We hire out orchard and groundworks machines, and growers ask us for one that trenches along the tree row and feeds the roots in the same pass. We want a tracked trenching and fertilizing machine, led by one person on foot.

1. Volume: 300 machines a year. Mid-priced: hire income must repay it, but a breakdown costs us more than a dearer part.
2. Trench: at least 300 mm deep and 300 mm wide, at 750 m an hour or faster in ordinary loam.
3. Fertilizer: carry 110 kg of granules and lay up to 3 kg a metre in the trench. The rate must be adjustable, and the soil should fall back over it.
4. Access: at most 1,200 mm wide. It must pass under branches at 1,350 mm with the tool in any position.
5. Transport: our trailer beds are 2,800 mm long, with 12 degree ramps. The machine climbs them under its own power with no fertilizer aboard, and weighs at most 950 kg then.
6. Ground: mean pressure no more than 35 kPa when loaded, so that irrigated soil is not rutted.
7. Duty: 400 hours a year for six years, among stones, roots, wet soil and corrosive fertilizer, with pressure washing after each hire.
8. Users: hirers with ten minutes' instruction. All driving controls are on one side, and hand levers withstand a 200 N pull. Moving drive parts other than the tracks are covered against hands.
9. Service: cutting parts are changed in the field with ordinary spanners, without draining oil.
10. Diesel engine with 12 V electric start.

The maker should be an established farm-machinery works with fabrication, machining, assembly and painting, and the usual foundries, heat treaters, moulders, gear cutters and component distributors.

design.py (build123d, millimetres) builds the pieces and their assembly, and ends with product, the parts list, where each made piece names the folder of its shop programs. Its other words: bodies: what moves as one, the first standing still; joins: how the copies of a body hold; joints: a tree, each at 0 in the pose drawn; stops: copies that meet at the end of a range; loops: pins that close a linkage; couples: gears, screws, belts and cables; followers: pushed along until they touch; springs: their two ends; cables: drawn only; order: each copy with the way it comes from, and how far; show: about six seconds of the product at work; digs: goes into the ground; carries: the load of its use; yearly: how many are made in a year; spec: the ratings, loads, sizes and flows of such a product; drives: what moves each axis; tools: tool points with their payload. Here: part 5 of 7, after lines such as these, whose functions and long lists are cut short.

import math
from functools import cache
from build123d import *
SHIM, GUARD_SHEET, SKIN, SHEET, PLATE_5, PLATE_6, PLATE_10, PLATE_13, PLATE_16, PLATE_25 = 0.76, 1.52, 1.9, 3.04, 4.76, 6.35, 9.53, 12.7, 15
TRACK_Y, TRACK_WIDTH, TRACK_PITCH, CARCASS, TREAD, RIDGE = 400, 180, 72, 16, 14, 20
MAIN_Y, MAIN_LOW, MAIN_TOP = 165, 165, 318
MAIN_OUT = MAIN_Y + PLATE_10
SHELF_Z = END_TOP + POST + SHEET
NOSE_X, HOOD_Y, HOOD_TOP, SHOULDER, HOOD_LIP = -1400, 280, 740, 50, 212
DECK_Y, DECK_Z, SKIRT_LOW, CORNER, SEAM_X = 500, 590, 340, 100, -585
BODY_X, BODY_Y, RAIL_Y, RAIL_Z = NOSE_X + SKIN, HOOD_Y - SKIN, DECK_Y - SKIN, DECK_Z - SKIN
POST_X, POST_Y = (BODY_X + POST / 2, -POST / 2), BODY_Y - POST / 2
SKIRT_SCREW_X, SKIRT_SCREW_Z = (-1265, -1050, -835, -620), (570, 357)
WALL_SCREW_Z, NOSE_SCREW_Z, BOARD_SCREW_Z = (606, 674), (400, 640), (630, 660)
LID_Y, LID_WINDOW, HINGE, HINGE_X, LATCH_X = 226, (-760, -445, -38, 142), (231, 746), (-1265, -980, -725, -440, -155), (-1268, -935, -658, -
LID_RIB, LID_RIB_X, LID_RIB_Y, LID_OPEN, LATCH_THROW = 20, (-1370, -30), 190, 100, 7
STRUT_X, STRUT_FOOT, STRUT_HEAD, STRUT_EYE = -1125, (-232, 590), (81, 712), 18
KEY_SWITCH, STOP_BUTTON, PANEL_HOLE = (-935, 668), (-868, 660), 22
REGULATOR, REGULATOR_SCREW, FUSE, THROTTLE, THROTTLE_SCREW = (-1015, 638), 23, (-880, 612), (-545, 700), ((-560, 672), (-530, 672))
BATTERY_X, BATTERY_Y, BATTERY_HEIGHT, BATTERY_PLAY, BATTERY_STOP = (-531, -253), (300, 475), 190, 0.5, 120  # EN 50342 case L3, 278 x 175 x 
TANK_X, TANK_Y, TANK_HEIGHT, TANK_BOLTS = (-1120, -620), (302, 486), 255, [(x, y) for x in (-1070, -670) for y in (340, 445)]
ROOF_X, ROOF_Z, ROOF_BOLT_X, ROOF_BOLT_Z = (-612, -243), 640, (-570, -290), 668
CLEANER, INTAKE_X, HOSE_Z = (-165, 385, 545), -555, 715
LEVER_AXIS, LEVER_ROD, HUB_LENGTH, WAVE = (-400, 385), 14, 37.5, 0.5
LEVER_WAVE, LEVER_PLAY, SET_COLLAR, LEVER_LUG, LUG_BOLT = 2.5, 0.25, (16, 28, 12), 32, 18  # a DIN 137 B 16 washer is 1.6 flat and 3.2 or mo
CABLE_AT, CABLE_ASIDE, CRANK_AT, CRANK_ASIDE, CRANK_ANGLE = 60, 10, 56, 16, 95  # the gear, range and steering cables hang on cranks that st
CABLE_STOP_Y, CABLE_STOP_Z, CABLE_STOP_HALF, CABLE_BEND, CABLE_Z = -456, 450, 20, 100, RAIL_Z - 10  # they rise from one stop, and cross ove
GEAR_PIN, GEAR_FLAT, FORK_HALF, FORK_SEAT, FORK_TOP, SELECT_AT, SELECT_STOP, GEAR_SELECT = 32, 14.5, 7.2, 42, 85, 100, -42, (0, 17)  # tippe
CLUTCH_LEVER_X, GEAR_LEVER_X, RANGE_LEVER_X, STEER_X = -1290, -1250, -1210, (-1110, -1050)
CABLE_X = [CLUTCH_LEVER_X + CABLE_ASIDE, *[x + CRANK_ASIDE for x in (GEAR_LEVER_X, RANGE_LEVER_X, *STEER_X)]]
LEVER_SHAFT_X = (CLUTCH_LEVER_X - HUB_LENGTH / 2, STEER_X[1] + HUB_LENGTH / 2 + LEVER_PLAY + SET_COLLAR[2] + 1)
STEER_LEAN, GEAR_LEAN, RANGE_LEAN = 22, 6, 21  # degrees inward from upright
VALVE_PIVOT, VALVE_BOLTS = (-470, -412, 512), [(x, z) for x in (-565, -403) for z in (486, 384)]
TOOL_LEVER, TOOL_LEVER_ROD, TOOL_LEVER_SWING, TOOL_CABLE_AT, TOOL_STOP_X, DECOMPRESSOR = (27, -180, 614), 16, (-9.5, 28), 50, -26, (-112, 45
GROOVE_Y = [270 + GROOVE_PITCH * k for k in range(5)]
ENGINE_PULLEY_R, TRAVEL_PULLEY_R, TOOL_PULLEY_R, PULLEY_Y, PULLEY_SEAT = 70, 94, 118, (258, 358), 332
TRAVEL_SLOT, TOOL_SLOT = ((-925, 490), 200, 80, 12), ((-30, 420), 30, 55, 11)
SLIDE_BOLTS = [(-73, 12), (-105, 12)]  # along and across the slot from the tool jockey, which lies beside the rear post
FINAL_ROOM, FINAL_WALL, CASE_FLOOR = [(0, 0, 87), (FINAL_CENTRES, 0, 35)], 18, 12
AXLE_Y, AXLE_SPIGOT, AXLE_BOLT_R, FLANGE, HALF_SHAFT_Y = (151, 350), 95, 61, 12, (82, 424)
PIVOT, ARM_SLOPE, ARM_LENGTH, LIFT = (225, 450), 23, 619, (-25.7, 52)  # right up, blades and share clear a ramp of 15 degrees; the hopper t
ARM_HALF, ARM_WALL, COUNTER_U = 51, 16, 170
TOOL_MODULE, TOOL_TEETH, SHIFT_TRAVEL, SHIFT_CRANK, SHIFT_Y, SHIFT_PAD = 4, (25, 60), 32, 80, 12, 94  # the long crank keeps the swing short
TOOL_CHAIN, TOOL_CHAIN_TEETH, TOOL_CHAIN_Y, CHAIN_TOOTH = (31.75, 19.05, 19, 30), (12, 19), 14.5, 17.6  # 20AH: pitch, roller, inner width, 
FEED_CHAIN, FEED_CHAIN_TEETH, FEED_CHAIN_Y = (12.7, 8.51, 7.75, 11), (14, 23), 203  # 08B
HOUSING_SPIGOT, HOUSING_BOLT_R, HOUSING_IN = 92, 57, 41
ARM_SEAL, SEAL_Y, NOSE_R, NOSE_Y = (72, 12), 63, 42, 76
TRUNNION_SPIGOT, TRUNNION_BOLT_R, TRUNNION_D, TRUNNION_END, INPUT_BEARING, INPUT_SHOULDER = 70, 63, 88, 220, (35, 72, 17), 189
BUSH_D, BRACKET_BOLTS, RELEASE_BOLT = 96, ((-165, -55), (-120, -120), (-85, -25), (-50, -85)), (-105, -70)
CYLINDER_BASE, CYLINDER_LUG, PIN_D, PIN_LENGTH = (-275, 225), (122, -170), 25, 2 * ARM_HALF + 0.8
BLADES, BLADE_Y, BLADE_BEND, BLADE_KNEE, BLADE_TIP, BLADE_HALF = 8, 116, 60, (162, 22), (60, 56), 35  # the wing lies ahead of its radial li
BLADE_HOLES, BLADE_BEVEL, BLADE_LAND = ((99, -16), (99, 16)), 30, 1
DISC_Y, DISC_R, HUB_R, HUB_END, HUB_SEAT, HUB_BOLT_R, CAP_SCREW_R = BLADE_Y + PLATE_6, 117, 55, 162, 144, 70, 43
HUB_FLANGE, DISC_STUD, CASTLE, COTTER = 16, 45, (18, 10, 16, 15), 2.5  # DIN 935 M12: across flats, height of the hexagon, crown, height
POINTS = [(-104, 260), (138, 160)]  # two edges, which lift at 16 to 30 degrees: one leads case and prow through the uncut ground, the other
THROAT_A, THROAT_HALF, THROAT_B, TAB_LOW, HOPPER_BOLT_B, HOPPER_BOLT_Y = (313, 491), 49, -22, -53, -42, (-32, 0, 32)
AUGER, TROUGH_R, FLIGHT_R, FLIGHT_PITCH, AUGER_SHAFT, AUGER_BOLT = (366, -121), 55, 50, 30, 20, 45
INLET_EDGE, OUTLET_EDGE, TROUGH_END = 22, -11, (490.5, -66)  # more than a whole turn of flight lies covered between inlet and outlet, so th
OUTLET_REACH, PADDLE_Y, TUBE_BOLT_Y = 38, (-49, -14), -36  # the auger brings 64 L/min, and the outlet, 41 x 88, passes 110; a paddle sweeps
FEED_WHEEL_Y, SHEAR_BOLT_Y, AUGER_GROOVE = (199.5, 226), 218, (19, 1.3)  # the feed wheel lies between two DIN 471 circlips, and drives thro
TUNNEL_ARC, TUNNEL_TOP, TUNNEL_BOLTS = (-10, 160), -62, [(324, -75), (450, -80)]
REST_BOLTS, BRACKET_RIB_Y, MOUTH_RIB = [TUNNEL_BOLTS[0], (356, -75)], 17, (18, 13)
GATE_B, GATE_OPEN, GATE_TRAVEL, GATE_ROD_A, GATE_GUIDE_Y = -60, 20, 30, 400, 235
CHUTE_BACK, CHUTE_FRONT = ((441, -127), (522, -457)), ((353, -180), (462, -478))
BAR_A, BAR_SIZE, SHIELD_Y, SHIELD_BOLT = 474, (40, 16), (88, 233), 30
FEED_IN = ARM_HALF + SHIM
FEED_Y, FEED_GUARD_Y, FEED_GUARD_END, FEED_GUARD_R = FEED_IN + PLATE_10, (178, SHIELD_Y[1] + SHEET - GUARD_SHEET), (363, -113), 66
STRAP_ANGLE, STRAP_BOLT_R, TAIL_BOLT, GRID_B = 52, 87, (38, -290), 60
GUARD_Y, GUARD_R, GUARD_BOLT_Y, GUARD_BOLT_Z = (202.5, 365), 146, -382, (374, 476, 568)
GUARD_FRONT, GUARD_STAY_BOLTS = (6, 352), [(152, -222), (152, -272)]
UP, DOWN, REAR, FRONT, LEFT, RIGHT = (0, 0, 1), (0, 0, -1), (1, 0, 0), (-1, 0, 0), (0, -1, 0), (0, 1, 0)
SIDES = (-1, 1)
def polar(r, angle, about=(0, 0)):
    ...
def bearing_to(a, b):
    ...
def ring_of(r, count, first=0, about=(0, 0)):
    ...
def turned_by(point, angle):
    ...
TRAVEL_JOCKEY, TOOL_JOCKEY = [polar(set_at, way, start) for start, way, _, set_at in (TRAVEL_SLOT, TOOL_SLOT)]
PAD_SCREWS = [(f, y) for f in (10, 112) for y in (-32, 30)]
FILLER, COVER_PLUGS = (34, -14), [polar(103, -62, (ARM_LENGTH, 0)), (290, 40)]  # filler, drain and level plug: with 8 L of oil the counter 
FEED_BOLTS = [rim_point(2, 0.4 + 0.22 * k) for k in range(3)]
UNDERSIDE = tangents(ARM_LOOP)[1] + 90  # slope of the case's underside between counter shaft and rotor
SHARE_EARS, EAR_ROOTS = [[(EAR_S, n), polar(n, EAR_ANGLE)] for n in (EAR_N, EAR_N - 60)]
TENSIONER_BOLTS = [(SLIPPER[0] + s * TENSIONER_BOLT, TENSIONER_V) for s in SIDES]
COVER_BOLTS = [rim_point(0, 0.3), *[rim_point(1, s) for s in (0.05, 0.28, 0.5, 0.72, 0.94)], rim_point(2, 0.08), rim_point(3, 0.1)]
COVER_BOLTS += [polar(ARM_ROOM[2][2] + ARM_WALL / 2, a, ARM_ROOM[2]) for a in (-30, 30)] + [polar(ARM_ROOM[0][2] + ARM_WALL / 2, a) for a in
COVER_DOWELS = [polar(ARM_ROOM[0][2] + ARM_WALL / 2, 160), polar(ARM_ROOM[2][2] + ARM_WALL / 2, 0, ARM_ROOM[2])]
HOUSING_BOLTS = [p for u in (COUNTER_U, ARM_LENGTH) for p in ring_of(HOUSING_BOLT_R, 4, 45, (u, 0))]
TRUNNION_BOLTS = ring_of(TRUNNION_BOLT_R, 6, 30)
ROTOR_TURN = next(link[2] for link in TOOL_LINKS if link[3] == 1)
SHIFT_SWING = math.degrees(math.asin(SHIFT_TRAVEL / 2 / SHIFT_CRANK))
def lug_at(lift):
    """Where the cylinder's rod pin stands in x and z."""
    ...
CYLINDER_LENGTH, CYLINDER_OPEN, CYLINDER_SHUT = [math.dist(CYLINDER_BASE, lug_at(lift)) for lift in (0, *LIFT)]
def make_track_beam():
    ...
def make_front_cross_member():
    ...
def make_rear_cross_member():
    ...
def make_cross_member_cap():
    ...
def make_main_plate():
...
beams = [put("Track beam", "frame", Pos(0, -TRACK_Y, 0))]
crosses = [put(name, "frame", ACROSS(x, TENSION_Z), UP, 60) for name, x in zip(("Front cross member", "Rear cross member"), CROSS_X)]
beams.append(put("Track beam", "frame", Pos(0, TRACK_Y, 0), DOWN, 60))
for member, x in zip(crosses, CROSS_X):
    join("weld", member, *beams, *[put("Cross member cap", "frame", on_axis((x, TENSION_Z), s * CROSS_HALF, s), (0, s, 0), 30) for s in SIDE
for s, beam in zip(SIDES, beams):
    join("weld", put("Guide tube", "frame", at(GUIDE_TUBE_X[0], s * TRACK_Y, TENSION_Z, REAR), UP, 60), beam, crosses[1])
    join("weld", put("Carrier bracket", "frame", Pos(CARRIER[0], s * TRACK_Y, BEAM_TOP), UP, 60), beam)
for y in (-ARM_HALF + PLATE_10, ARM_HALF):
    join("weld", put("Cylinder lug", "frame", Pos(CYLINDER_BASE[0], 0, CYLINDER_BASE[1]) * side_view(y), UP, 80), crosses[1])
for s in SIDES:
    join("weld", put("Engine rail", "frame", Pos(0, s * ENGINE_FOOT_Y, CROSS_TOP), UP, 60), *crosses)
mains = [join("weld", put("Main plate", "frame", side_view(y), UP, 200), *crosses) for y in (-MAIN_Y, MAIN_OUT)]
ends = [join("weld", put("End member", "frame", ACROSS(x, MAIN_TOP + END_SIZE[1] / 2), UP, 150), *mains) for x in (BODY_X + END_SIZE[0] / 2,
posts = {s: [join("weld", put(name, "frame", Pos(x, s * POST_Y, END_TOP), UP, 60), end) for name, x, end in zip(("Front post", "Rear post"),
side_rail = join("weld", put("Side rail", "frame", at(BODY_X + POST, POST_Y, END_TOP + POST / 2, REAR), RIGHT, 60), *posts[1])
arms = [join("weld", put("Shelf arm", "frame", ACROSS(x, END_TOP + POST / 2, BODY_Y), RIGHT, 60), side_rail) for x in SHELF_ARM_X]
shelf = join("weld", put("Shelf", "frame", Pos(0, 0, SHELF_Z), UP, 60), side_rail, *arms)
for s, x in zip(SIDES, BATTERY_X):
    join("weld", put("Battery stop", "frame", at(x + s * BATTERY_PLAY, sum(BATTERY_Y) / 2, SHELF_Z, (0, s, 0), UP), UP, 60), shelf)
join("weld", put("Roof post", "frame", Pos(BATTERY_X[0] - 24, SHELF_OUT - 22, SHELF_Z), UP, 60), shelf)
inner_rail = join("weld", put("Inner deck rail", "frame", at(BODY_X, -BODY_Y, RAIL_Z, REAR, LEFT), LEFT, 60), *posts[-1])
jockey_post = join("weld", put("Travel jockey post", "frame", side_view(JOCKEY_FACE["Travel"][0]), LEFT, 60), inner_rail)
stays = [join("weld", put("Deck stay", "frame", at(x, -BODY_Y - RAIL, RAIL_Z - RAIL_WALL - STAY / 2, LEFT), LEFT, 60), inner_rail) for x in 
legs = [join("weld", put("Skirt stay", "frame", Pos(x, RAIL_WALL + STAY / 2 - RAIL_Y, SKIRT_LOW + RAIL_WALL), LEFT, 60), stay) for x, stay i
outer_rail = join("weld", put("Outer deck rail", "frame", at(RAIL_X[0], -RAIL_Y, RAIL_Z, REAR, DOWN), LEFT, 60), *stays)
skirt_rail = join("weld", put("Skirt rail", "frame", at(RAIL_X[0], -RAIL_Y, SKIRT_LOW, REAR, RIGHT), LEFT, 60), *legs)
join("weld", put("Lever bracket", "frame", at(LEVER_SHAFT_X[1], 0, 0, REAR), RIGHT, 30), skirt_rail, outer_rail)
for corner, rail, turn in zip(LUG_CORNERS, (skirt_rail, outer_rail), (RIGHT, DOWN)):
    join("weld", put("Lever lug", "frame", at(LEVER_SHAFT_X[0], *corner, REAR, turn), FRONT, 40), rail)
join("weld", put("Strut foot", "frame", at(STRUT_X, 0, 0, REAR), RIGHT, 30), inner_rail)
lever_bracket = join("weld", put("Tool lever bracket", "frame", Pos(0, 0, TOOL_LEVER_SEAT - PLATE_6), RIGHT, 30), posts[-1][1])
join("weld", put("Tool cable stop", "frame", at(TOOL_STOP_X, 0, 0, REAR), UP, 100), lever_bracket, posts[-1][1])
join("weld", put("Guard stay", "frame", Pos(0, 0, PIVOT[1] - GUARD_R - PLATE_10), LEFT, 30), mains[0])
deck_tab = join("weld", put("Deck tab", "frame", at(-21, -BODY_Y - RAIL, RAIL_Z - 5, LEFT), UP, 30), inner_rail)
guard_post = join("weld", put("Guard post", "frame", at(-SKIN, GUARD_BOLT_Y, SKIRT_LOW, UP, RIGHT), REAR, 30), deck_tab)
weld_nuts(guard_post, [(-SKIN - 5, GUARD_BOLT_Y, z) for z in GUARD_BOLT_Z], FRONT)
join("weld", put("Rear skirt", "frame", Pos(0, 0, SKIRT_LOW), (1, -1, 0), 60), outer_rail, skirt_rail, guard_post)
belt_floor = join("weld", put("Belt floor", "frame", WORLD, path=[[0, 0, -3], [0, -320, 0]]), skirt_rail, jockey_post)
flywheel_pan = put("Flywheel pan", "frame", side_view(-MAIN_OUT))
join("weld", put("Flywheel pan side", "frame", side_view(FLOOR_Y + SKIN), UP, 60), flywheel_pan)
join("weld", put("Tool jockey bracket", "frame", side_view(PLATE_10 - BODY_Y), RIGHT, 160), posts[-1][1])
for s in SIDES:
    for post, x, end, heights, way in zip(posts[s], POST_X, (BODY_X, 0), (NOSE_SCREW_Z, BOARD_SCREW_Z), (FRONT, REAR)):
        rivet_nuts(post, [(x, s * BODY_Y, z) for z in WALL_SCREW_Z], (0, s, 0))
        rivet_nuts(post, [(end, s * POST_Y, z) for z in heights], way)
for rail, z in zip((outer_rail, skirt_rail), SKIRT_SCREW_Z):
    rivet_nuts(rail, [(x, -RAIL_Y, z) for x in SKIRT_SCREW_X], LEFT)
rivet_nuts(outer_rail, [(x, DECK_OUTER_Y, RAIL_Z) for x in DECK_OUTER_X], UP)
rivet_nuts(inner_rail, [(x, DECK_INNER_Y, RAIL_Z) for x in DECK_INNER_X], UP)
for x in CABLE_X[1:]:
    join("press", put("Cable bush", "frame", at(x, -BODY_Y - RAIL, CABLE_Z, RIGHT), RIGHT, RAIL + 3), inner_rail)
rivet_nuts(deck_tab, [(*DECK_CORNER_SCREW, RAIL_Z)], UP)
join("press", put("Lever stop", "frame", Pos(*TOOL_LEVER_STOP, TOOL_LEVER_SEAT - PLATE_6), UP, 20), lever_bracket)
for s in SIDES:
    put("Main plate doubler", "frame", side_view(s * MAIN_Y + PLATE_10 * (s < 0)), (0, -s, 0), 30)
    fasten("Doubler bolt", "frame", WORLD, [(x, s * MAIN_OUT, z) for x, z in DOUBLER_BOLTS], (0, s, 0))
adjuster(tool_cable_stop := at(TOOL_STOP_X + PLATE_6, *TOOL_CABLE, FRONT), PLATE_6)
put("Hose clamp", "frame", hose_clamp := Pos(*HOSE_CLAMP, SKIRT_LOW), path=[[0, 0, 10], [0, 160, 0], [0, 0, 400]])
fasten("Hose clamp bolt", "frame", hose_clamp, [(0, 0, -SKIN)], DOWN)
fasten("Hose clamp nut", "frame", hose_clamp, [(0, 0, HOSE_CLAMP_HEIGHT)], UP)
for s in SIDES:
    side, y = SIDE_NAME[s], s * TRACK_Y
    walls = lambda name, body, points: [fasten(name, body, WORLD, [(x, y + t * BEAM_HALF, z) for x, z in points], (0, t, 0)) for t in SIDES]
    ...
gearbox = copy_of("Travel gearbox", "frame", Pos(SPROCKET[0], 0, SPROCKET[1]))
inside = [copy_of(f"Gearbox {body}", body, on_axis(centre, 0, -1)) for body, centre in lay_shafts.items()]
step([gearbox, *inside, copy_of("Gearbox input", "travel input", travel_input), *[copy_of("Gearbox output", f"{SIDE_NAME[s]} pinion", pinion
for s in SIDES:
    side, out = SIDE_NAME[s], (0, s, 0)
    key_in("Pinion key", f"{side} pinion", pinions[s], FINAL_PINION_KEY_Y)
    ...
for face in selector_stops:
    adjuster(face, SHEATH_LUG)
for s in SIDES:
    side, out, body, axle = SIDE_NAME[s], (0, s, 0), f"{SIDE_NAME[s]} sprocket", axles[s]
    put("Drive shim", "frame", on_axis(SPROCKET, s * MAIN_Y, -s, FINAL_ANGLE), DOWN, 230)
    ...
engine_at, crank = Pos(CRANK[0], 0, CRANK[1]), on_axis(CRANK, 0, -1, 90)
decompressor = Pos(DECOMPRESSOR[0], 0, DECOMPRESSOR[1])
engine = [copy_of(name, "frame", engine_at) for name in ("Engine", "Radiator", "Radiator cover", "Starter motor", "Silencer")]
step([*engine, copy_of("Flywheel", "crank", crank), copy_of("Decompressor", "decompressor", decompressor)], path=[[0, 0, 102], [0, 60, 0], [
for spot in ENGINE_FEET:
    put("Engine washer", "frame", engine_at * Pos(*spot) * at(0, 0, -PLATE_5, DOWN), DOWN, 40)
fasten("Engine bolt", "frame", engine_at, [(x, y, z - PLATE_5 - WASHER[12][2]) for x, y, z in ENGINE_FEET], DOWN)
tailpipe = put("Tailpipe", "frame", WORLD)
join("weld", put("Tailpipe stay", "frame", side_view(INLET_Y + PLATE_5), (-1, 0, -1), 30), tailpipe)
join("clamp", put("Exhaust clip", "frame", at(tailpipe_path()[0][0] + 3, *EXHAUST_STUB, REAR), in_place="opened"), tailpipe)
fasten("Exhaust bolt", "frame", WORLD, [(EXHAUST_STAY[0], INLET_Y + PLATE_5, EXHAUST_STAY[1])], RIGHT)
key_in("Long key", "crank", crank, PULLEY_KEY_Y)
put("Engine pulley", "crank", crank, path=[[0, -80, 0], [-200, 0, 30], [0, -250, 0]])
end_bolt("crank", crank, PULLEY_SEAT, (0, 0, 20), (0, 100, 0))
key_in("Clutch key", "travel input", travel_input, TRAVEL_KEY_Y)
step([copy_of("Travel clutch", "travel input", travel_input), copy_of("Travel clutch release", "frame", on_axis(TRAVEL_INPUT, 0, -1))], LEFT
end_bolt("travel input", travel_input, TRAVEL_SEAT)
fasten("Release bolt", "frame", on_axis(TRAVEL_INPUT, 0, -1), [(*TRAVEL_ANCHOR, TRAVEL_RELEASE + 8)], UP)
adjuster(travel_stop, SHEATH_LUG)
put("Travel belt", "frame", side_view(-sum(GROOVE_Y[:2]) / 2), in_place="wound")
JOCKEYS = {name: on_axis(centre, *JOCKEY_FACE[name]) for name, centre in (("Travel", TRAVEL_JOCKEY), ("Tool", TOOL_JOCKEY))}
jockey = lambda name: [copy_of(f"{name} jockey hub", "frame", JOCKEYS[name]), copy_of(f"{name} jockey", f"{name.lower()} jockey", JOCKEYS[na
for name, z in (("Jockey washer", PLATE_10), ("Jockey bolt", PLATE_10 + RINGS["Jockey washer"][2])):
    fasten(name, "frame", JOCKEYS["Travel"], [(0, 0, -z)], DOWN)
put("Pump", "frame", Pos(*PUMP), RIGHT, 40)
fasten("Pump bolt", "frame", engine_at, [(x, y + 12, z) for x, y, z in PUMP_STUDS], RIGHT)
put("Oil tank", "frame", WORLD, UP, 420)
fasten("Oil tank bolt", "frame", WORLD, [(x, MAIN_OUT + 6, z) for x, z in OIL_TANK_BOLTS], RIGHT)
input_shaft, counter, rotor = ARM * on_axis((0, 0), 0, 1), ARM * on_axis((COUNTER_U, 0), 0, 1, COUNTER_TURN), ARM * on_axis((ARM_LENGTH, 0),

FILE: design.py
spindle = FLANK_TOP * Pos(*SPINDLE, 0)
top_way = heading(FLANK_TOP, UP)
begin()
case = put("Arm case", "arm", ARM * on_axis((0, 0), -ARM_HALF, 1))
begin()
shift_plate = join("weld", put("Shift plate", "arm", FLANK_TOP * Pos(0, 0, SHIFT_PAD)), put("Shift bush", "arm", spindle, top_way, 40))
for spot in SHIFT_STOPS:
    join("press", put("Shift stop", "arm", FLANK_TOP * Pos(*spot, SHIFT_PAD), top_way, 20), shift_plate)
detent = FLANK_TOP * Pos(*PLUNGER, QUADRANT_N)
ball = detent * Pos(0, 0, -math.sqrt(DETENT_BALL**2 - DETENT_HOLE**2) / 2)
step([copy_of("Detent plunger", "arm", detent * Pos(0, 0, -0.5)), copy_of("Detent ball", "detent ball", ball)], top_way, 20)
put("Oil plug", "arm", FLANK_TOP * Pos(*FILLER, SHIFT_PAD + PLATE_10), top_way, 20)
bring("shift plate", top_way, 40)
fasten("Shift plate bolt", "arm", FLANK_TOP, [(*p, SHIFT_PAD + PLATE_10) for p in PAD_SCREWS], UP)
begin()
join("press", put("Shift arm", "shift lever", spindle * Pos(0, 0, SHIFT_ARM_N)), put("Shift finger", "shift lever", spindle * Pos(*polar(SHIFT_CRANK, 180 + SHIFT_SWING), 28.8), top_way, 50))
begin()
put("Input shaft", "input shaft", input_shaft)
key_in("Feather key", "input shaft", input_shaft, 0)
put("Sliding pinion", "sliding pinion", input_shaft * Pos(0, 0, PINION_Y), RIGHT, 260)
bring("input shaft", heading(FLANK_TOP, DOWN), 40)
bring("input and shifter", RIGHT, 400)
begin()
join("weld", put("Shift lever", "shift lever", spindle), put("Shift quadrant", "shift lever", spindle * Pos(0, 0, QUADRANT_N), heading(FLANK_TOP, DOWN), 70))
bring("shift lever", top_way, 70)
join("press", put("Shift pin", "shift lever", spindle * at(0, -14, SHIFT_ARM_N + PLATE_16 / 2, RIGHT), RIGHT, 40), "Shift arm-1")
begin()
counter_shaft = put("Counter shaft", "counter shaft", counter)
key_in("Counter key", "counter shaft", counter, 0, (0, 180))
put("Counter gear", "counter shaft", counter, LEFT, 70)
put("Chain pinion", "counter shaft", counter, RIGHT, 230)
for turn, travel in ((0, 190), (180, 30)):
    bearing("Arm bearing", counter * Rot(turn, 0, 0) * Pos(0, 0, HOUSING_IN), travel, ("counter shaft", "arm"), counter_shaft)
bring("counter shaft", RIGHT, 120)
begin()
rotor_shaft = put("Rotor shaft", "rotor", rotor)
key_in("Chain key", "rotor", rotor, CHAIN_KEY_Y, (0, 180))
put("Chain wheel", "rotor", rotor, RIGHT, 160)
for turn in (0, 180):
    bearing("Arm bearing", rotor * Rot(turn, 0, 0) * Pos(0, 0, HOUSING_IN), 110, ("rotor", "arm"), rotor_shaft)
bring("rotor shaft", RIGHT, 200)
put("Chain tensioner", "arm", ARM * side_view(0), RIGHT, 90)
fasten("Tensioner bolt", "arm", ARM, [(u, CASE_FLOOR + 8 - ARM_HALF, v) for u, v in TENSIONER_BOLTS], RIGHT, (0, 60, 0))
put("Tool chain", "arm", ARM * side_view(TOOL_CHAIN_Y), in_place="wound")
for u, v in COVER_DOWELS:
    join("press", put("Case dowel", "arm", ARM * on_axis((u, v), ARM_HALF - PLATE_10 - 11, 1), RIGHT, 20), case)
put("Arm cover", "arm", ARM * on_axis((0, 0), ARM_HALF - PLATE_10, 1), RIGHT, 200)
fasten("Cover bolt", "arm", ARM, [(u, ARM_HALF, v) for u, v in COVER_BOLTS], RIGHT)
fasten("Oil plug", "arm", ARM, [(u, ARM_HALF, v) for u, v in COVER_PLUGS], RIGHT)
for s in SIDES:
    out = (0, s, 0)
    for u, body, seal in ((COUNTER_U, "counter shaft", "Counter seal" if s > 0 else "Counter cap"), (ARM_LENGTH, "rotor", "Rotor seal")):
        face = ARM * on_axis((u, 0), s * ARM_HALF, s)
        begin()
        join("press", put("Bearing housing", "arm", face), put(seal, "arm", face * Pos(0, 0, SEAL_Y - ARM_HALF), out, 20))
        bring(f"{SIDE_NAME[s]} {body} housing", out, 190)
    fasten("Cover housing bolt" if s > 0 else "Housing bolt", "arm", ARM, [(u, s * (ARM_HALF + FLANGE), v) for u, v in HOUSING_BOLTS], out)  # the short ones end inside the cover, clear of the chain
    face = ARM * on_axis((0, 0), 0, s)
    trunnion = put("Trunnion", "arm", face * Pos(0, 0, ARM_HALF), out, 310)
    fasten("Trunnion bolt", "arm", ARM, [(u, s * (ARM_HALF + FLANGE), v) for u, v in TRUNNION_BOLTS], out)
    bearing("Input bearing", face * Pos(0, 0, INPUT_SHOULDER), 150, ("input shaft", "arm"), "Input shaft-1")
    if s > 0:
        put("Input circlip", "input shaft", face * Pos(0, 0, INPUT_SHOULDER + INPUT_BEARING[2]), in_place="opened")
    join("press", put("Input cap" if s > 0 else "Input seal", "arm", face * Pos(0, 0, TRUNNION_END - 7.5), out, 130), trunnion)
begin()
prow = put("Share prow", "arm", SHARE * at(0, 0, 0, REAR, RIGHT))
share_shank = join("weld", put("Share shank", "arm", SHARE * side_view(PLATE_16 / 2), heading(SHARE, DOWN), 60), prow)
for (s, n), seat in zip(POINTS, (prow, share_shank)):
    join("weld", put("Share point", "arm", SHARE * at(s, 0, n, FRONT, LEFT), heading(SHARE, UP), 90), seat)
bring("share", heading(SHARE, (0.6, 0, 0.8)), 120)
for name, y, way in (("Share bolt", ARM_HALF, RIGHT), ("Share nut", -PLATE_16 / 2, LEFT)):
    fasten(name, "arm", SHARE, [(s, y, n) for s, n in SHARE_EARS], way)
bring("arm", REAR, 400)
for s in SIDES:
    out = (0, s, 0)
    begin()
    bracket = put("Pivot bracket", "frame", AT_PIVOT * side_view(MAIN_OUT + PLATE_25 if s > 0 else -MAIN_OUT))
    if s > 0:
        join("weld", put("Pivot rib", "frame", on_axis(PIVOT, MAIN_OUT + PLATE_25, 1, bearing_to((0, 0), RELEASE_BOLT)) * side_view(PLATE_6 / 2), RIGHT, 30), bracket)
    join("press", put("Pivot bush", "frame", on_axis(PIVOT, s * MAIN_OUT, s, 90), (0, -s, 0), 40), bracket)
    put("Grease nipple", "frame", AT_PIVOT * Pos(0, s * (MAIN_OUT + PLATE_25 / 2), PIVOT_R), UP, 20)
    bring(f"{SIDE_NAME[s]} pivot", out, 165)
    if s < 0:
        put("Belt guard back", "frame", side_view(-MAIN_OUT - PLATE_25), path=[[0, -135, 0], [420, 0, 0]])
    fasten("Bracket bolt", "frame", AT_PIVOT, [(x, s * (MAIN_OUT + PLATE_25 + GUARD_SHEET * (s < 0)), z) for x, z in BRACKET_BOLTS], out)
    fasten("Bracket nut", "frame", AT_PIVOT, [(x, s * MAIN_Y, z) for x, z in BRACKET_BOLTS], (0, -s, 0))
cylinder = Pos(CYLINDER_BASE[0], 0, CYLINDER_BASE[1]) * Rot(0, -bearing_to(CYLINDER_BASE, lug_at(0)), 0)
step([copy_of("Cylinder barrel", "barrel", cylinder), copy_of("Cylinder rod", "rod", cylinder * Pos(CYLINDER_LENGTH, 0, 0))], path=[[12, 0, -12], [0, 0, -150]])
for body, centre in (("frame", CYLINDER_BASE), ("arm", lug_at(0))):
    pin = on_axis(centre, -ARM_HALF, 1)
    put("Cylinder pin", body, pin, LEFT, 108)
    end_bolt(body, pin, PIN_LENGTH, name="Pin bolt")
key_in("Clutch key", "input shaft", input_shaft, INPUT_KEY_Y)
tool_clutch = ARM * on_axis((0, 0), 0, -1)
step([copy_of("Tool clutch", "input shaft", tool_clutch), copy_of("Tool clutch release", "frame", on_axis(PIVOT, 0, -1))], LEFT, 140)
end_bolt("input shaft", tool_clutch, PULLEY_SEAT)
fasten("Release stay bolt", "frame", on_axis(PIVOT, 0, -1), [(*RELEASE_BOLT, TOOL_RELEASE + 8)], UP)
tool_stop = on_axis(PIVOT, 0, -1) * at(TOOL_ARM[0] - RELEASE_REACH, TOOL_ARM[1], TOOL_RELEASE + 15, REAR)
adjuster(tool_stop, SHEATH_LUG)
put("Tool belt", "frame", side_view(-GROOVE_Y[3]), in_place="wound")
begin()
put("Tool jockey slide", "frame", jockey_slide := on_axis(TOOL_JOCKEY, -BODY_Y, -1, TOOL_SLOT[1]))
step(jockey("Tool"), LEFT, 30)
fasten("Jockey axle", "frame", JOCKEYS["Tool"], [(0, 0, JOCKEY_SPAN["Tool"][1] - JOCKEY_DISH)], UP)
bring("tool jockey", path=[[-8, 0, -4], [-80, 0, 25], [0, -80, 0], [-45, 0, 20], [0, 0, 260]])
for name, z in (("Jockey washer", PLATE_10), ("Jockey slide bolt", PLATE_10 + RINGS["Jockey washer"][2])):
    fasten(name, "frame", jockey_slide, [(*spot, -z) for spot in SLIDE_BOLTS], DOWN)

# Feed box, stitch welded, with the auger
begin()
sides = [put("Left feed side", "arm", LEVEL * side_view(-FEED_IN))]
walls = [put(name, "arm", LEVEL * side_view(0), RIGHT, 60) for name in ("Trough", "Hopper bracket")]
for name, line, face in (("Chute back", CHUTE_BACK, 0), ("Chute front", CHUTE_FRONT, -SHEET)):
    walls.append(put(name, "arm", LEVEL * Pos(line[0][0], 0, line[0][1]) * Rot(0, -bearing_to(*line), 0) * Pos(0, 0, face), RIGHT, 60))
sides.append(put("Right feed side", "arm", LEVEL * side_view(FEED_Y), RIGHT, 30))
for wall in walls:
    join("weld", wall, *sides)
bar = join("weld", put("Shield bar", "arm", LEVEL * Pos(BAR_A, 0, BAR_B) * side_view(0), heading(LEVEL, REAR), 60), *sides)
for s in SIDES:
    join("weld", put("Bracket rib", "arm", LEVEL * side_view(s * BRACKET_RIB_Y + PLATE_5 / 2), heading(LEVEL, REAR), 30), walls[1], bar)
MOUTH_B, MOUTH_LEAN = -440, 34
mouth = LEVEL * Pos(chute_a(MOUTH_B) + 3.3, 0, MOUTH_B) * Rot(0, 90 - MOUTH_LEAN, 0)
chute_mouth = join("weld", put("Chute mouth", "arm", mouth, heading(mouth, UP), 60), walls[2])
for s in SIDES:
    join("weld", put("Mouth rib", "arm", mouth * Pos(0, s * MOUTH_RIB[0], SHEET) * Rot(0, 0, s * MOUTH_RIB[1]) * side_view(SHEET / 2), heading(mouth, UP), 20), chute_mouth)
auger = LEVEL * on_axis(AUGER, 0, 1, 90)
begin()
tube = put("Auger tube", "auger", auger)
join("weld", put("Right flight", "auger", auger * Rot(0, 0, 90) * Pos(0, 0, OUTLET_EDGE - 1.5), RIGHT, 80), tube)
join("weld", put("Auger paddle", "auger", auger * Rot(0, 0, -90) * Rot(90, 0, 0), heading(auger, LEFT), 30), tube)
bring("auger", heading(LEVEL, UP), 150)
put("Auger shaft", "auger", auger, RIGHT, 330)
fasten("Auger bolt", "auger", auger, [(15, 0, TUBE_BOLT_Y)], REAR)
fasten("Auger nut", "auger", auger, [(-15, 0, TUBE_BOLT_Y)], FRONT, (20, 27, 0), (170, 0, 0))
begin()
tunnel = put("Auger tunnel", "arm", LEVEL * on_axis(AUGER, TUNNEL_Y[1], -1))
join("weld", tunnel, *[put("Tunnel end", "arm", LEVEL * side_view(y), way, 20) for y, way in ((TUNNEL_Y[0], LEFT), (INLET_EDGE, RIGHT))])
bring("auger tunnel", heading(LEVEL, UP), 140)
put("Gate rest", "arm", LEVEL * side_view(-FEED_Y), LEFT, 20)
for name, (a, b), y in (("Gate rest bolt", REST_BOLTS[0], PLATE_6), ("Tunnel bolt", REST_BOLTS[1], PLATE_6), ("Tunnel bolt", TUNNEL_BOLTS[1], 0)):
    fasten(name, "arm", LEVEL, [(a, -FEED_Y - y, b)], LEFT)
for s in SIDES:
    face = LEVEL * on_axis(AUGER, s * FEED_Y, s)
    step([copy_of("Auger bearing", "arm", face), copy_of("Auger bearing insert", "auger", face * Pos(0, 0, 2))], (0, s, 0), 170)
    fasten("Set screw", "auger", face, [(0, AUGER_SHAFT / 2 + 8, 30)], RIGHT)
    for name, z in (("Thick washer", 11.5), ("Auger bearing bolt", 11.5 + RINGS["Thick washer"][2])):
        fasten(name, "arm", face, [(t * AUGER_BOLT, 0, z) for t in SIDES], UP)
begin()
gate = LEVEL * Pos(0, GATE_TIP, GATE_B)
join("weld", put("Feed gate", "gate", gate), put("Gate rod", "gate", LEVEL * Pos(GATE_ROD_A, 0, GATE_ROD_B), heading(LEVEL, UP), 30))
bring("gate", LEFT, 110)
fasten("Gate stop", "gate", gate, [(GATE_ROD_A, GATE_STOP, PLATE_6)], UP)
bring("feed box", heading(ARM, UP), 120)
for y in (-ARM_HALF, FEED_IN):
    put("Arm shim", "arm", ARM * Pos(FEED_BOLTS[1][0], 0, FEED_BOLTS[1][1]) * Rot(0, UNDERSIDE, 0) * side_view(y), heading(ARM, DOWN), 45)
fasten("Feed box bolt", "arm", ARM, [(u, FEED_Y, v) for u, v in FEED_BOLTS], RIGHT)
fasten("Feed side bolt", "arm", ARM, [(u, -FEED_Y, v) for u, v in FEED_BOLTS], LEFT)
key_in("Feed key", "counter shaft", counter, FEED_KEY_Y + 1)
put("Feed pinion", "counter shaft", counter, RIGHT, 40)
fasten("Set screw", "counter shaft", counter, [(0, AUGER_SHAFT / 2 + 8, FEED_SCREW_Y)], RIGHT)
put("Auger circlip", "auger", auger * Pos(0, 0, FEED_WHEEL_Y[0] - CIRCLIPS["Auger circlip"][2]), in_place="opened")
put("Feed wheel", "auger", auger, RIGHT, 40)
put("Auger circlip", "auger", auger * Pos(0, 0, FEED_WHEEL_Y[1]), in_place="opened")
fasten("Shear bolt", "auger", auger, [(FEED_HUB_R, 0, SHEAR_BOLT_Y)], REAR)  # it shears at about 100 N m if the auger jams, and is changed with only the guard off
fasten("Shear nut", "auger", auger, [(-FEED_HUB_R, 0, SHEAR_BOLT_Y)], FRONT)
put("Feed chain", "arm", LEVEL * side_view(FEED_CHAIN_Y), in_place="wound")

# Rotor: blades bend inward and outward by turns
for s in SIDES:
    out, face = (0, s, 0), ARM * on_axis((ARM_LENGTH, 0), 0, s, ROTOR_TURN)
    key_in("Hub key", "rotor", face, HUB_KEY_Y)
    begin()
    studs = [face * Rot(0, 0, 45 + 90 * k) * Pos(HUB_BOLT_R, 0, DISC_Y) for k in range(4)]
    join("press", put("Rotor hub", "rotor", face), put("Dirt cup", "rotor", face, (0, -s, 0), 40))
    step([copy_of("Disc stud", "rotor", stud * at(0, 0, -HUB_FLANGE, DOWN)) for stud in studs], (0, -s, 0), DISC_STUD + 3)
    bring(f"{SIDE_NAME[s]} hub", out, 100)
    end_bolt("rotor", face, HUB_SEAT)
    put("Hub cap", "rotor", face * Pos(0, 0, HUB_END), out, 20)
    fasten("Cap bolt", "rotor", face, [(*p, HUB_END + PLATE_6) for p in ring_of(CAP_SCREW_R, 6)], UP)
    begin()
    put("Cutter disc", "rotor", face * Pos(0, 0, DISC_Y))
    for k in range(BLADES):
        outward = (k + (s < 0)) % 2 == 0
        hand = s if outward else -s
        seat = face * Rot(0, 0, 360 * k / BLADES) * (Pos(0, 0, BLADE_Y) if outward else Pos(0, 0, DISC_Y) * Rot(180, 0, 0))
        put("Left blade" if hand > 0 else "Right blade", "rotor", seat * shank_frame(hand).inverse(), (0, -s, 0), 30)
    holes = [turned_by(p, 360 * k / BLADES) for k in range(BLADES) for p in BLADE_HOLES]
    fasten("Blade bolt", "rotor", face, [(*p, BLADE_Y) for p in holes], DOWN)
    fasten("Blade nut", "rotor", face, [(*p, DISC_Y + PLATE_10) for p in holes], UP)
    bring(f"{SIDE_NAME[s]} cutter", out, 130)
    for stud in studs:
        nut = put("Castle nut", "rotor", stud * Pos(0, 0, PLATE_10), out, 23)
        join("clamp", put("Disc clip", "rotor", stud * Pos(0, 0, PLATE_10 + COTTER_AT), in_place="opened"), nut)

# Shields, feed guard and hopper
for s in SIDES:
    begin()
    top = put("Shield top", "arm", LEVEL * side_view(s * sum(SHIELD_Y) / 2))
    cheek = join("weld", put(f"{SIDE_NAME[s].title()} shield side", "arm", LEVEL * side_view(s * SHIELD_Y[1] + SHEET * (s > 0)), (0, s, 0), 30), top)
    join("weld", put("Shield rib", "arm", LEVEL * at(BAR_A, s * sum(SHIELD_Y) / 2, BAR_B - SHEET, (0, s, 0), (-s, 0, 0)), heading(LEVEL, DOWN), 30), top, cheek)
    bring(f"{SIDE_NAME[s]} shield", (0, s, 0), 170)
fasten("Shield bolt", "arm", LEVEL, [(BAR_A, y, BAR_B + BAR_SIZE[1]) for y in shield_bolts()], UP)
begin()
strap, guard_face = LEVEL * on_axis(FEED_GUARD_END, FEED_Y, 1, STRAP_ANGLE), FEED_GUARD_Y[1] + GUARD_SHEET
feed_guard = put("Feed guard", "arm", LEVEL * side_view(guard_face))
rim = join("weld", put("Feed guard rim", "arm", LEVEL * side_view(FEED_GUARD_Y[1]), LEFT, 30), feed_guard)
join("weld", put("Feed guard strap", "arm", strap, heading(strap, REAR), 30), rim)
join("weld", put("Feed guard tail", "arm", LEVEL * side_view(guard_face + PLATE_5), RIGHT, 30), feed_guard)
bring("feed guard", RIGHT, 190)
fasten("Feed guard bolt", "arm", strap, [(STRAP_BOLT_R, 0, PLATE_5)], UP)
fasten("Stay bolt", "arm", LEVEL, [(TAIL_BOLT[0], guard_face + PLATE_5, TAIL_BOLT[1])], RIGHT)
fasten("Tail nut", "arm", LEVEL, [(TAIL_BOLT[0], SHIELD_Y[1], TAIL_BOLT[1])], LEFT)
put("Knob", "shift lever", spindle * at(*SHIFT_PATH[2], tuple(Vector(SHIFT_PATH[2]) - Vector(SHIFT_PATH[1])), (SHIFT_PATH[2][1], -SHIFT_PATH[2][0], 0)), heading(spindle, tuple((Vector(SHIFT_PATH[2]) - Vector(SHIFT_PATH[1])).normalized())), 25)
join("press", "Knob-1", "Shift lever-1")
begin()
front = put("Hopper front", "arm", LEVEL)
flanks = [join("weld", put(name, "arm", LEVEL, (0, s, 0), 30), front) for name, s in zip(("Hopper left", "Hopper right"), SIDES)]
rear = join("weld", put("Hopper rear", "arm", LEVEL, heading(LEVEL, REAR), 30), *flanks)
for wall, a, inside in zip((front, rear), THROAT_A, (REAR, FRONT)):
    weld_nuts(wall, [(a, y, HOPPER_BOLT_B) for y in HOPPER_BOLT_Y], inside, "arm", LEVEL)
join("weld", put("Hopper grid", "arm", LEVEL * Pos(0, 0, GRID_B), heading(LEVEL, UP), 280), front, rear, *flanks)
guide = LEVEL * Pos(GATE_ROD_A, 0, GATE_ROD_B) * side_view(-GATE_GUIDE_Y)
guide_arm = join("weld", put("Gate guide arm", "arm", LEVEL * at(GATE_ROD_A + 12, 0, 0, FRONT, LEFT), heading(LEVEL, DOWN), 30), flanks[0])
join("weld", put("Gate guide", "arm", guide, LEFT, 30), guide_arm)
bring("hopper", heading(LEVEL, UP), 80)
for a, way in zip((TROUGH_FRONT, REAR_WALL[0][0]), (FRONT, REAR)):
    fasten("Hopper bolt", "arm", LEVEL, [(a + way[0] * SHEET, y, HOPPER_BOLT_B) for y in HOPPER_BOLT_Y], way, (way[0] * 8, 0, 0), (0, -500, 0))
put("Gate screw", "arm", guide * at(GATE_ROD / 2 + WING_SCREW, 0, PLATE_10 / 2, REAR), heading(guide, REAR), WING_SCREW + 3)

# Controls under the deck
LEVERS = [
    ("travel clutch lever", "Travel clutch lever", CLUTCH_LEVER_X, -90, CLUTCH_PATH, "Knob"), ("gear lever", "Gear lever", GEAR_LEVER_X, GEAR_LEAN, GEAR_PATH, "Knob"),
    ("range lever", "Range lever", RANGE_LEVER_X, RANGE_LEAN, RANGE_PATH, "Knob"),
    *[(f"{SIDE_NAME[s]} steering", "Steering lever", x, STEER_LEAN, STEER_PATH, "Grip") for s, x in zip(SIDES, STEER_X)],
]
on_lever_shaft = lambda x, lean=0: Pos(x, *LEVER_AXIS) * Rot(-lean, 0, 0)
along_shaft = lambda x: on_lever_shaft(x) * at(0, 0, 0, REAR)
to_shaft_end = lambda x: LEVER_SHAFT_X[1] + 40 - x
gear_fork = on_lever_shaft(GEAR_LEVER_X, GEAR_LEAN)
cable_stops = [Pos(x, CABLE_STOP_Y, CABLE_STOP_Z) for x in CABLE_X]
select_stop = gear_fork * at(SELECT_STOP, CABLE_ASIDE, SELECT_AT, FRONT)
lever_rods, lever_hubs = {}, {}


def set_collar(x):
    put("Set collar", "frame", along_shaft(x), REAR, to_shaft_end(x))
    fasten("Set screw", "frame", along_shaft(x), [(0, SET_COLLAR[0] / 2 + 8, SET_COLLAR[2] / 2)], RIGHT)


def gear_lever_unit():
    up = heading(gear_fork, UP)
    hub = put("Gear hub", "gear fork", gear_fork * at(0, 0, 0, REAR, UP))
    forks = [join("weld", put("Gear fork", "gear fork", gear_fork * side_view(y), up, 20), hub) for y in (-FORK_HALF, FORK_HALF + PLATE_6)]
    for name, x in (("Gear fork bridge", FORK_HALF), ("Select cable stop", SELECT_STOP - PLATE_6)):
        join("weld", put(name, "gear fork", gear_fork * at(x, 0, 0, REAR), up, 50), *forks)
    adjuster(select_stop, PLATE_6, "gear fork")
    lever = put("Gear lever", "gear lever", gear_fork, up, 100)
    fasten("Gear pin", "gear fork", gear_fork, [(0, -FORK_HALF - PLATE_6, GEAR_PIN)], LEFT)
    fasten("Gear pin nut", "gear fork", gear_fork, [(0, FORK_HALF + PLATE_6, GEAR_PIN)], RIGHT)
    return hub, lever


begin()
lever_cheek = put("Lever cheek", "frame", at(LEVER_SHAFT_X[0] - PLATE_6, 0, 0, REAR))
for name, place in (("Lever shaft", along_shaft(sum(LEVER_SHAFT_X) / 2)), ("Cable stop", Pos(0, 0, CABLE_STOP_Z))):
    join("weld", put(name, "frame", place, REAR, 30), lever_cheek)
for face in cable_stops:
    adjuster(face, PLATE_10)
for body, name, x, lean, path, _ in LEVERS:
    front = x - HUB_LENGTH / 2
    if x in (GEAR_LEVER_X, RANGE_LEVER_X):
        put("Lever spring", "frame", along_shaft(front - LEVER_WAVE), REAR, to_shaft_end(front))
    elif x == STEER_X[0]:
        set_collar(RANGE_LEVER_X + HUB_LENGTH / 2)
        set_collar(front - LEVER_PLAY - SET_COLLAR[2])
    elif x == STEER_X[1]:
        put("Lever spacer", "frame", along_shaft(sum(STEER_X) / 2), REAR, to_shaft_end(STEER_X[0]))
    begin()
    if x == GEAR_LEVER_X:
        lever_hubs[body], lever_rods[body] = gear_lever_unit()
    else:
        lever_hubs[body] = put("Lever hub", body, on_lever_shaft(x, lean) * at(0, 0, 0, REAR, UP))
        lever_rods[body] = join("weld", put(name, body, on_lever_shaft(x, lean), heading(on_lever_shaft(x, lean), UP), 20), lever_hubs[body])
    if x != CLUTCH_LEVER_X:
        crank = on_lever_shaft(x + CRANK_ASIDE - 2.7 - PLATE_5, lean - CRANK_ANGLE)
        join("weld", put("Lever crank", "gear fork" if x == GEAR_LEVER_X else body, crank * at(0, 0, 0, REAR, UP), heading(crank, UP), 20), lever_hubs[body])
    bring(body, REAR, to_shaft_end(front))
set_collar(STEER_X[1] + HUB_LENGTH / 2 + LEVER_PLAY)
bring("lever bank", FRONT, 420)
fasten("Lever bank bolt", "frame", WORLD, [(LEVER_SHAFT_X[0] - PLATE_6, *spot) for spot in BANK_BOLTS], FRONT)
begin()
join("weld", put("Front deck", "frame", Pos(0, 0, RAIL_Z)), put("Gear gate", "frame", Pos(-1340, -356, DECK_Z), UP, 20))
bring("front deck", UP, 180, turn={"at": [0, -HOOD_Y - 0.4, RAIL_Z], "axis": list(FRONT), "angle": 50})
step([copy_of("Valve", "frame", WORLD), copy_of("Valve lever", "valve lever", Pos(*VALVE_PIVOT))], path=[[0, 31, 0], [0, 0, 260]])
fasten("Valve bolt", "frame", WORLD, [(x, -DECK_Y, z) for x, z in VALVE_BOLTS], LEFT)
put("Decompression rod", "decompressor", decompressor, LEFT, 430)
fasten("Set screw", "decompressor", decompressor, [(0, -100, 12)], UP)

# Shelf, covers and handles
put("Fuel tank", "frame", Pos(0, 0, SHELF_Z), UP, 60)
fasten("Tank bolt", "frame", WORLD, [(*p, SHELF_Z - SHEET) for p in TANK_BOLTS], DOWN)
put("Battery", "frame", Pos(0, 0, SHELF_Z), UP, 60)
for name, spot in zip(("Plus clamp", "Minus clamp"), BATTERY_POSTS):
    join("clamp", put(name, "frame", Pos(*spot, SHELF_Z + BATTERY_HEIGHT - 3), UP, 20), "Battery-1")
put("Battery strap", "frame", Pos(0, 0, SHELF_Z), UP, 230)
fasten("Strap nut", "frame", WORLD, [(x, y, SHELF_Z - SHEET) for x, y, _ in strap_path()[::3]], DOWN)
put("Air cleaner", "frame", Pos(*CLEANER), RIGHT, 200)
fasten("Cleaner bolt", "frame", engine_at, [(x, y + 10, z) for x, y, z in INLET_STUDS], RIGHT, (70, 0, 0), (0, 0, 300))
put("Front skirt", "frame", Pos(0, 0, SKIRT_LOW), LEFT, 260)
fasten("Panel screw", "frame", WORLD, [(x, -DECK_Y, z) for x in SKIRT_SCREW_X for z in SKIRT_SCREW_Z], LEFT)
put("Rear deck", "frame", Pos(0, 0, RAIL_Z), UP, 170)
fasten("Panel screw", "frame", WORLD, [(*p, DECK_Z) for p in deck_screws()], UP)
for body, _, x, lean, path, handle in LEVERS:
    way = tuple((Vector(path[-1]) - Vector(path[-2])).normalized())
    tip = on_lever_shaft(x, lean) * at(*path[-1], way)
    join("press", put(handle, body, tip, heading(tip, UP), 75), lever_rods[body])
join("press", put("Grip", "valve lever", Pos(*VALVE_PIVOT) * Pos(0, 0, VALVE_LEVER), UP, 75), "Valve lever-1")
begin()
left_side = put("Left hood side", "frame", WORLD)
for name, (x, z) in (("Key switch", KEY_SWITCH), ("Stop button", STOP_BUTTON)):
    put(name, "frame", at(x, -HOOD_Y, z, LEFT), LEFT, 50)
    put("Switch nut", "frame", at(x, -BODY_Y, z, RIGHT), RIGHT, 50)
put("Regulator", "frame", Pos(REGULATOR[0], -BODY_Y, REGULATOR[1]), RIGHT, 30)
put("Fuse holder", "frame", Pos(FUSE[0], -BODY_Y, FUSE[1]), RIGHT, 30)
fasten("Fitting screw", "frame", WORLD, [(x, -HOOD_Y, z) for x, z in [(REGULATOR[0], REGULATOR[1] + s * REGULATOR_SCREW) for s in SIDES] + [FUSE]], LEFT)
throttle = Pos(THROTTLE[0], -HOOD_Y, THROTTLE[1])
step([copy_of("Throttle", "frame", throttle), copy_of("Throttle lever", "throttle", throttle)], LEFT, 30)
fasten("Fitting screw", "frame", WORLD, [(x, -BODY_Y, z) for x, z in THROTTLE_SCREW], RIGHT)
put("Grommet", "frame", at(THROTTLE[0], -HOOD_Y, DECK_Z + 30, RIGHT), RIGHT, 20)
bring("left hood side", UP, 170)
begin()
right_side = put("Right hood side", "frame", WORLD)
begin()
lid = put("Lid", "lid", Pos(0, 0, HOOD_TOP))
ribs = [join("weld", put("Lid rib", "lid", at(LID_RIB_X[0], s * LID_RIB_Y, HOOD_TOP - LID_RIB / 2, REAR), DOWN, 30), lid) for s in SIDES]
cross_ribs = [join("weld", put("Lid cross rib", "lid", ACROSS(x, HOOD_TOP - LID_RIB / 2, LID_RIB / 2 - LID_RIB_Y), DOWN, 30), lid, *ribs) for x in (STRUT_X + PLATE_6 + LID_RIB / 2, -300)]
join("weld", put("Strut head", "lid", at(STRUT_X, 0, 0, REAR), DOWN, 50), lid, cross_ribs[0])
latches = [Pos(x, -LID_Y + 28, HOOD_TOP + SKIN) for x in LATCH_X]
for k, place in enumerate(latches):
    step([base := copy_of("Latch", "lid", place), copy_of("Latch lever", f"latch {k + 1}", place)], UP, 20)
    join("weld", base, lid)
bring("lid", UP, 30)
for x in HINGE_X:
    base, leaf = copy_of("Hinge base", "frame", Pos(x, *HINGE)), copy_of("Hinge leaf", "lid", Pos(x, *HINGE))
    step([base, leaf], UP, 20)
    join("weld", base, right_side)
    join("weld", leaf, lid)
put("Battery roof", "frame", WORLD, RIGHT, 30)
fasten("Roof bolt", "frame", WORLD, [(x, HOOD_Y + SKIN, ROOF_BOLT_Z) for x in ROOF_BOLT_X], RIGHT)
fasten("Roof nut", "frame", WORLD, [(x, BODY_Y, ROOF_BOLT_Z) for x in ROOF_BOLT_X], LEFT)
put("Intake cap", "frame", Pos(INTAKE_X, CLEANER[1], ROOF_Z + SKIN), UP, 20)
fasten("Intake bolt", "frame", WORLD, [(INTAKE_X, CLEANER[1], ROOF_Z)], DOWN)
bring("right hood side", UP, 170)
for s in SIDES:
    fasten("Panel screw", "frame", WORLD, [(x, s * HOOD_Y, z) for x in POST_X for z in WALL_SCREW_Z], (0, s, 0))

for x in LATCH_X:  # welded on before the side is coated, and listed here so that the latches are shut
    join("weld", put("Latch keeper", "frame", Pos(x, -LID_Y - 4, HOOD_TOP), UP, 20), left_side)
strut = at(STRUT_X - 0.2 - STRUT_EYE / 2, *STRUT_FOOT, REAR, (0, *polar(1, bearing_to(STRUT_FOOT, STRUT_HEAD))))
step([copy_of("Strut rod", "strut rod", strut), copy_of("Strut barrel", "strut barrel", strut)], FRONT, 300)
for body, spot in (("frame", STRUT_FOOT), ("lid", STRUT_HEAD)):
    fasten("Pivot bolt", body, WORLD, [(STRUT_X - 0.4 - STRUT_EYE, *spot)], FRONT)
    fasten("Pivot nut", body, WORLD, [(STRUT_X + PLATE_6, *spot)], REAR, (0, 0, 677 - spot[1]), (-400, 0, 0))
put("Nose panel", "frame", at(NOSE_X, 0, 0, REAR), FRONT, 30)
fasten("Panel screw", "frame", WORLD, [(NOSE_X, s * POST_Y, z) for s in SIDES for z in NOSE_SCREW_Z], FRONT)
tool_lever = Pos(*TOOL_LEVER)
begin()
join("weld", put("Headboard", "frame", WORLD), *[put("Wing strip", "frame", Pos(2 * SHEET, 0, 0) * side_view(s * (HOOD_Y + SHEET) + SHEET * (s > 0)), (0, s, 0), 20) for s in SIDES])
bring("headboard", UP, 450)
fasten("Panel screw", "frame", WORLD, [(SHEET, s * POST_Y, z) for s in SIDES for z in BOARD_SCREW_Z], REAR)
put("Tool lever spring", "frame", Pos(*TOOL_LEVER[:2], TOOL_LEVER_SEAT), UP, 20)
put("Tool clutch lever", "tool clutch lever", tool_lever * at(0, 0, 0, LEFT, UP), path=[[0, 0, 8], [0, -120, 0]])
fasten("Pivot bolt", "frame", tool_lever, [(0, 0, TOOL_LEVER_ROD / 2)], UP)
fasten("Pivot nut", "frame", WORLD, [(*TOOL_LEVER[:2], TOOL_LEVER_SEAT - PLATE_6)], DOWN, (50, 0, 0), (0, 700, 0))
join("press", put("Lever sleeve", "tool clutch lever", tool_lever * at(0, -TOOL_LEVER_REACH[1], 0, LEFT), LEFT, 100), "Tool clutch lever-1")
begin()
belt_guard = put("Belt guard", "frame", WORLD)
rim = join("weld", put("Belt guard rim", "frame", side_view(-GUARD_Y[0]), RIGHT, 30), belt_guard)
weld_nuts(rim, [(*spot, PIVOT[1] - GUARD_R + GUARD_SHEET) for spot in GUARD_STAY_BOLTS], UP)
bring("belt guard", LEFT, 200)
fasten("Guard bolt", "frame", WORLD, [(GUARD_SHEET, GUARD_BOLT_Y, z) for z in GUARD_BOLT_Z], REAR)
fasten("Stay bolt", "frame", WORLD, [(*spot, PIVOT[1] - GUARD_R - PLATE_10) for spot in GUARD_STAY_BOLTS], DOWN)
hose = put("Intake hose", "frame", WORLD, in_place="threaded")
for place in (Pos(*CLEANER) * Pos(0, 0, 50), at(INTAKE_X + 38, CLEANER[1], HOSE_Z, REAR)):
    join("clamp", put("Hose clip", "frame", place, in_place="opened"), hose)
join("press", hose, "Air cleaner-1", "Intake cap-1")

# The tracks go on last, with the idlers run in
for s in SIDES:
    put("Track", "frame", side_view(s * TRACK_Y), in_place="wound")

if __name__ == "__main__":
    assembly = Compound(children=[
        *[place * make_track_beam() for place in PLACES["Track beam"]],  # Track beam
        *[place * make_front_cross_member() for place in PLACES["Front cross member"]],  # Front cross member
        *[place * make_rear_cross_member() for place in PLACES["Rear cross member"]],  # Rear cross member
        *[place * make_cross_member_cap() for place in PLACES["Cross member cap"]],  # Cross member cap
        *[place * make_guide_tube() for place in PLACES["Guide tube"]],  # Guide tube
        *[place * make_carrier_bracket() for place in PLACES["Carrier bracket"]],  # Carrier bracket
        *[place * make_cylinder_lug() for place in PLACES["Cylinder lug"]],  # Cylinder lug
        *[place * make_engine_rail() for place in PLACES["Engine rail"]],  # Engine rail
        *[place * make_main_plate() for place in PLACES["Main plate"]],  # Main plate
        *[place * make_end_member() for place in PLACES["End member"]],  # End member
        *[place * make_front_post() for place in PLACES["Front post"]],  # Front post
        *[place * make_rear_post() for place in PLACES["Rear post"]],  # Rear post
        *[place * make_side_rail() for place in PLACES["Side rail"]],  # Side rail
        *[place * make_shelf_arm() for place in PLACES["Shelf arm"]],  # Shelf arm
        *[place * make_shelf() for place in PLACES["Shelf"]],  # Shelf
        *[place * make_battery_stop() for place in PLACES["Battery stop"]],  # Battery stop
        *[place * make_roof_post() for place in PLACES["Roof post"]],  # Roof post
        *[place * make_inner_deck_rail() for place in PLACES["Inner deck rail"]],  # Inner deck rail
        *[place * make_deck_stay() for place in PLACES["Deck stay"]],  # Deck stay
        *[place * make_skirt_stay() for place in PLACES["Skirt stay"]],  # Skirt stay
        *[place * make_outer_deck_rail() for place in PLACES["Outer deck rail"]],  # Outer deck rail
        *[place * make_skirt_rail() for place in PLACES["Skirt rail"]],  # Skirt rail
        *[place * make_lever_bracket() for place in PLACES["Lever bracket"]],  # Lever bracket
        *[place * make_lever_lug() for place in PLACES["Lever lug"]],  # Lever lug
        *[place * make_strut_foot() for place in PLACES["Strut foot"]],  # Strut foot
        *[place * make_tool_lever_bracket() for place in PLACES["Tool lever bracket"]],  # Tool lever bracket
        *[place * make_tool_cable_stop() for place in PLACES["Tool cable stop"]],  # Tool cable stop
        *[place * make_guard_stay() for place in PLACES["Guard stay"]],  # Guard stay
        *[place * make_deck_tab() for place in PLACES["Deck tab"]],  # Deck tab
        *[place * make_guard_post() for place in PLACES["Guard post"]],  # Guard post
        *[place * make_plain_nut(*PLAIN_NUTS["Weld nut"]) for place in PLACES["Weld nut"]],  # Weld nut
        *[place * make_rear_skirt() for place in PLACES["Rear skirt"]],  # Rear skirt
        *[place * make_belt_floor() for place in PLACES["Belt floor"]],  # Belt floor
        *[place * make_flywheel_pan() for place in PLACES["Flywheel pan"]],  # Flywheel pan
        *[place * make_flywheel_pan_side() for place in PLACES["Flywheel pan side"]],  # Flywheel pan side
        *[place * make_travel_jockey_post() for place in PLACES["Travel jockey post"]],  # Travel jockey post
        *[place * make_tool_jockey_bracket() for place in PLACES["Tool jockey bracket"]],  # Tool jockey bracket
        *[place * make_ring(*RINGS["Rivet nut"]) for place in PLACES["Rivet nut"]],  # Rivet nut
        *[place * make_cable_bush() for place in PLACES["Cable bush"]],  # Cable bush
        *[place * make_dowel(*DOWELS["Lever stop"]) for place in PLACES["Lever stop"]],  # Lever stop
        *[place * make_main_plate_doubler() for place in PLACES["Main plate doubler"]],  # Main plate doubler
        *[place * make_bolt(*BOLTS["Doubler bolt"]) for place in PLACES["Doubler bolt"]],  # Doubler bolt
        *[place * make_ring(*RINGS["Cable adjuster"]) for place in PLACES["Cable adjuster"]],  # Cable adjuster
        *[place * make_plain_nut(*PLAIN_NUTS["Adjuster nut"]) for place in PLACES["Adjuster nut"]],  # Adjuster nut
        *[place * make_hose_clamp() for place in PLACES["Hose clamp"]],  # Hose clamp
        *[place * make_bolt(*BOLTS["Hose clamp bolt"]) for place in PLACES["Hose clamp bolt"]],  # Hose clamp bolt
        *[place * make_lock_nut(NUTS["Hose clamp nut"]) for place in PLACES["Hose clamp nut"]],  # Hose clamp nut
        *[place * make_roller() for place in PLACES["Roller"]],  # Roller
        *[place * make_wheel_axle() for place in PLACES["Wheel axle"]],  # Wheel axle
        *[place * make_inner_ring(*BEARINGS["Wheel bearing"]) for place in PLACES["Wheel bearing inner"]],  # Wheel bearing inner
        *[place * make_outer_ring(*BEARINGS["Wheel bearing"]) for place in PLACES["Wheel bearing outer"]],  # Wheel bearing outer
        *[place * make_circlip(*CIRCLIPS["Wheel circlip"]) for place in PLACES["Wheel circlip"]],  # Wheel circlip
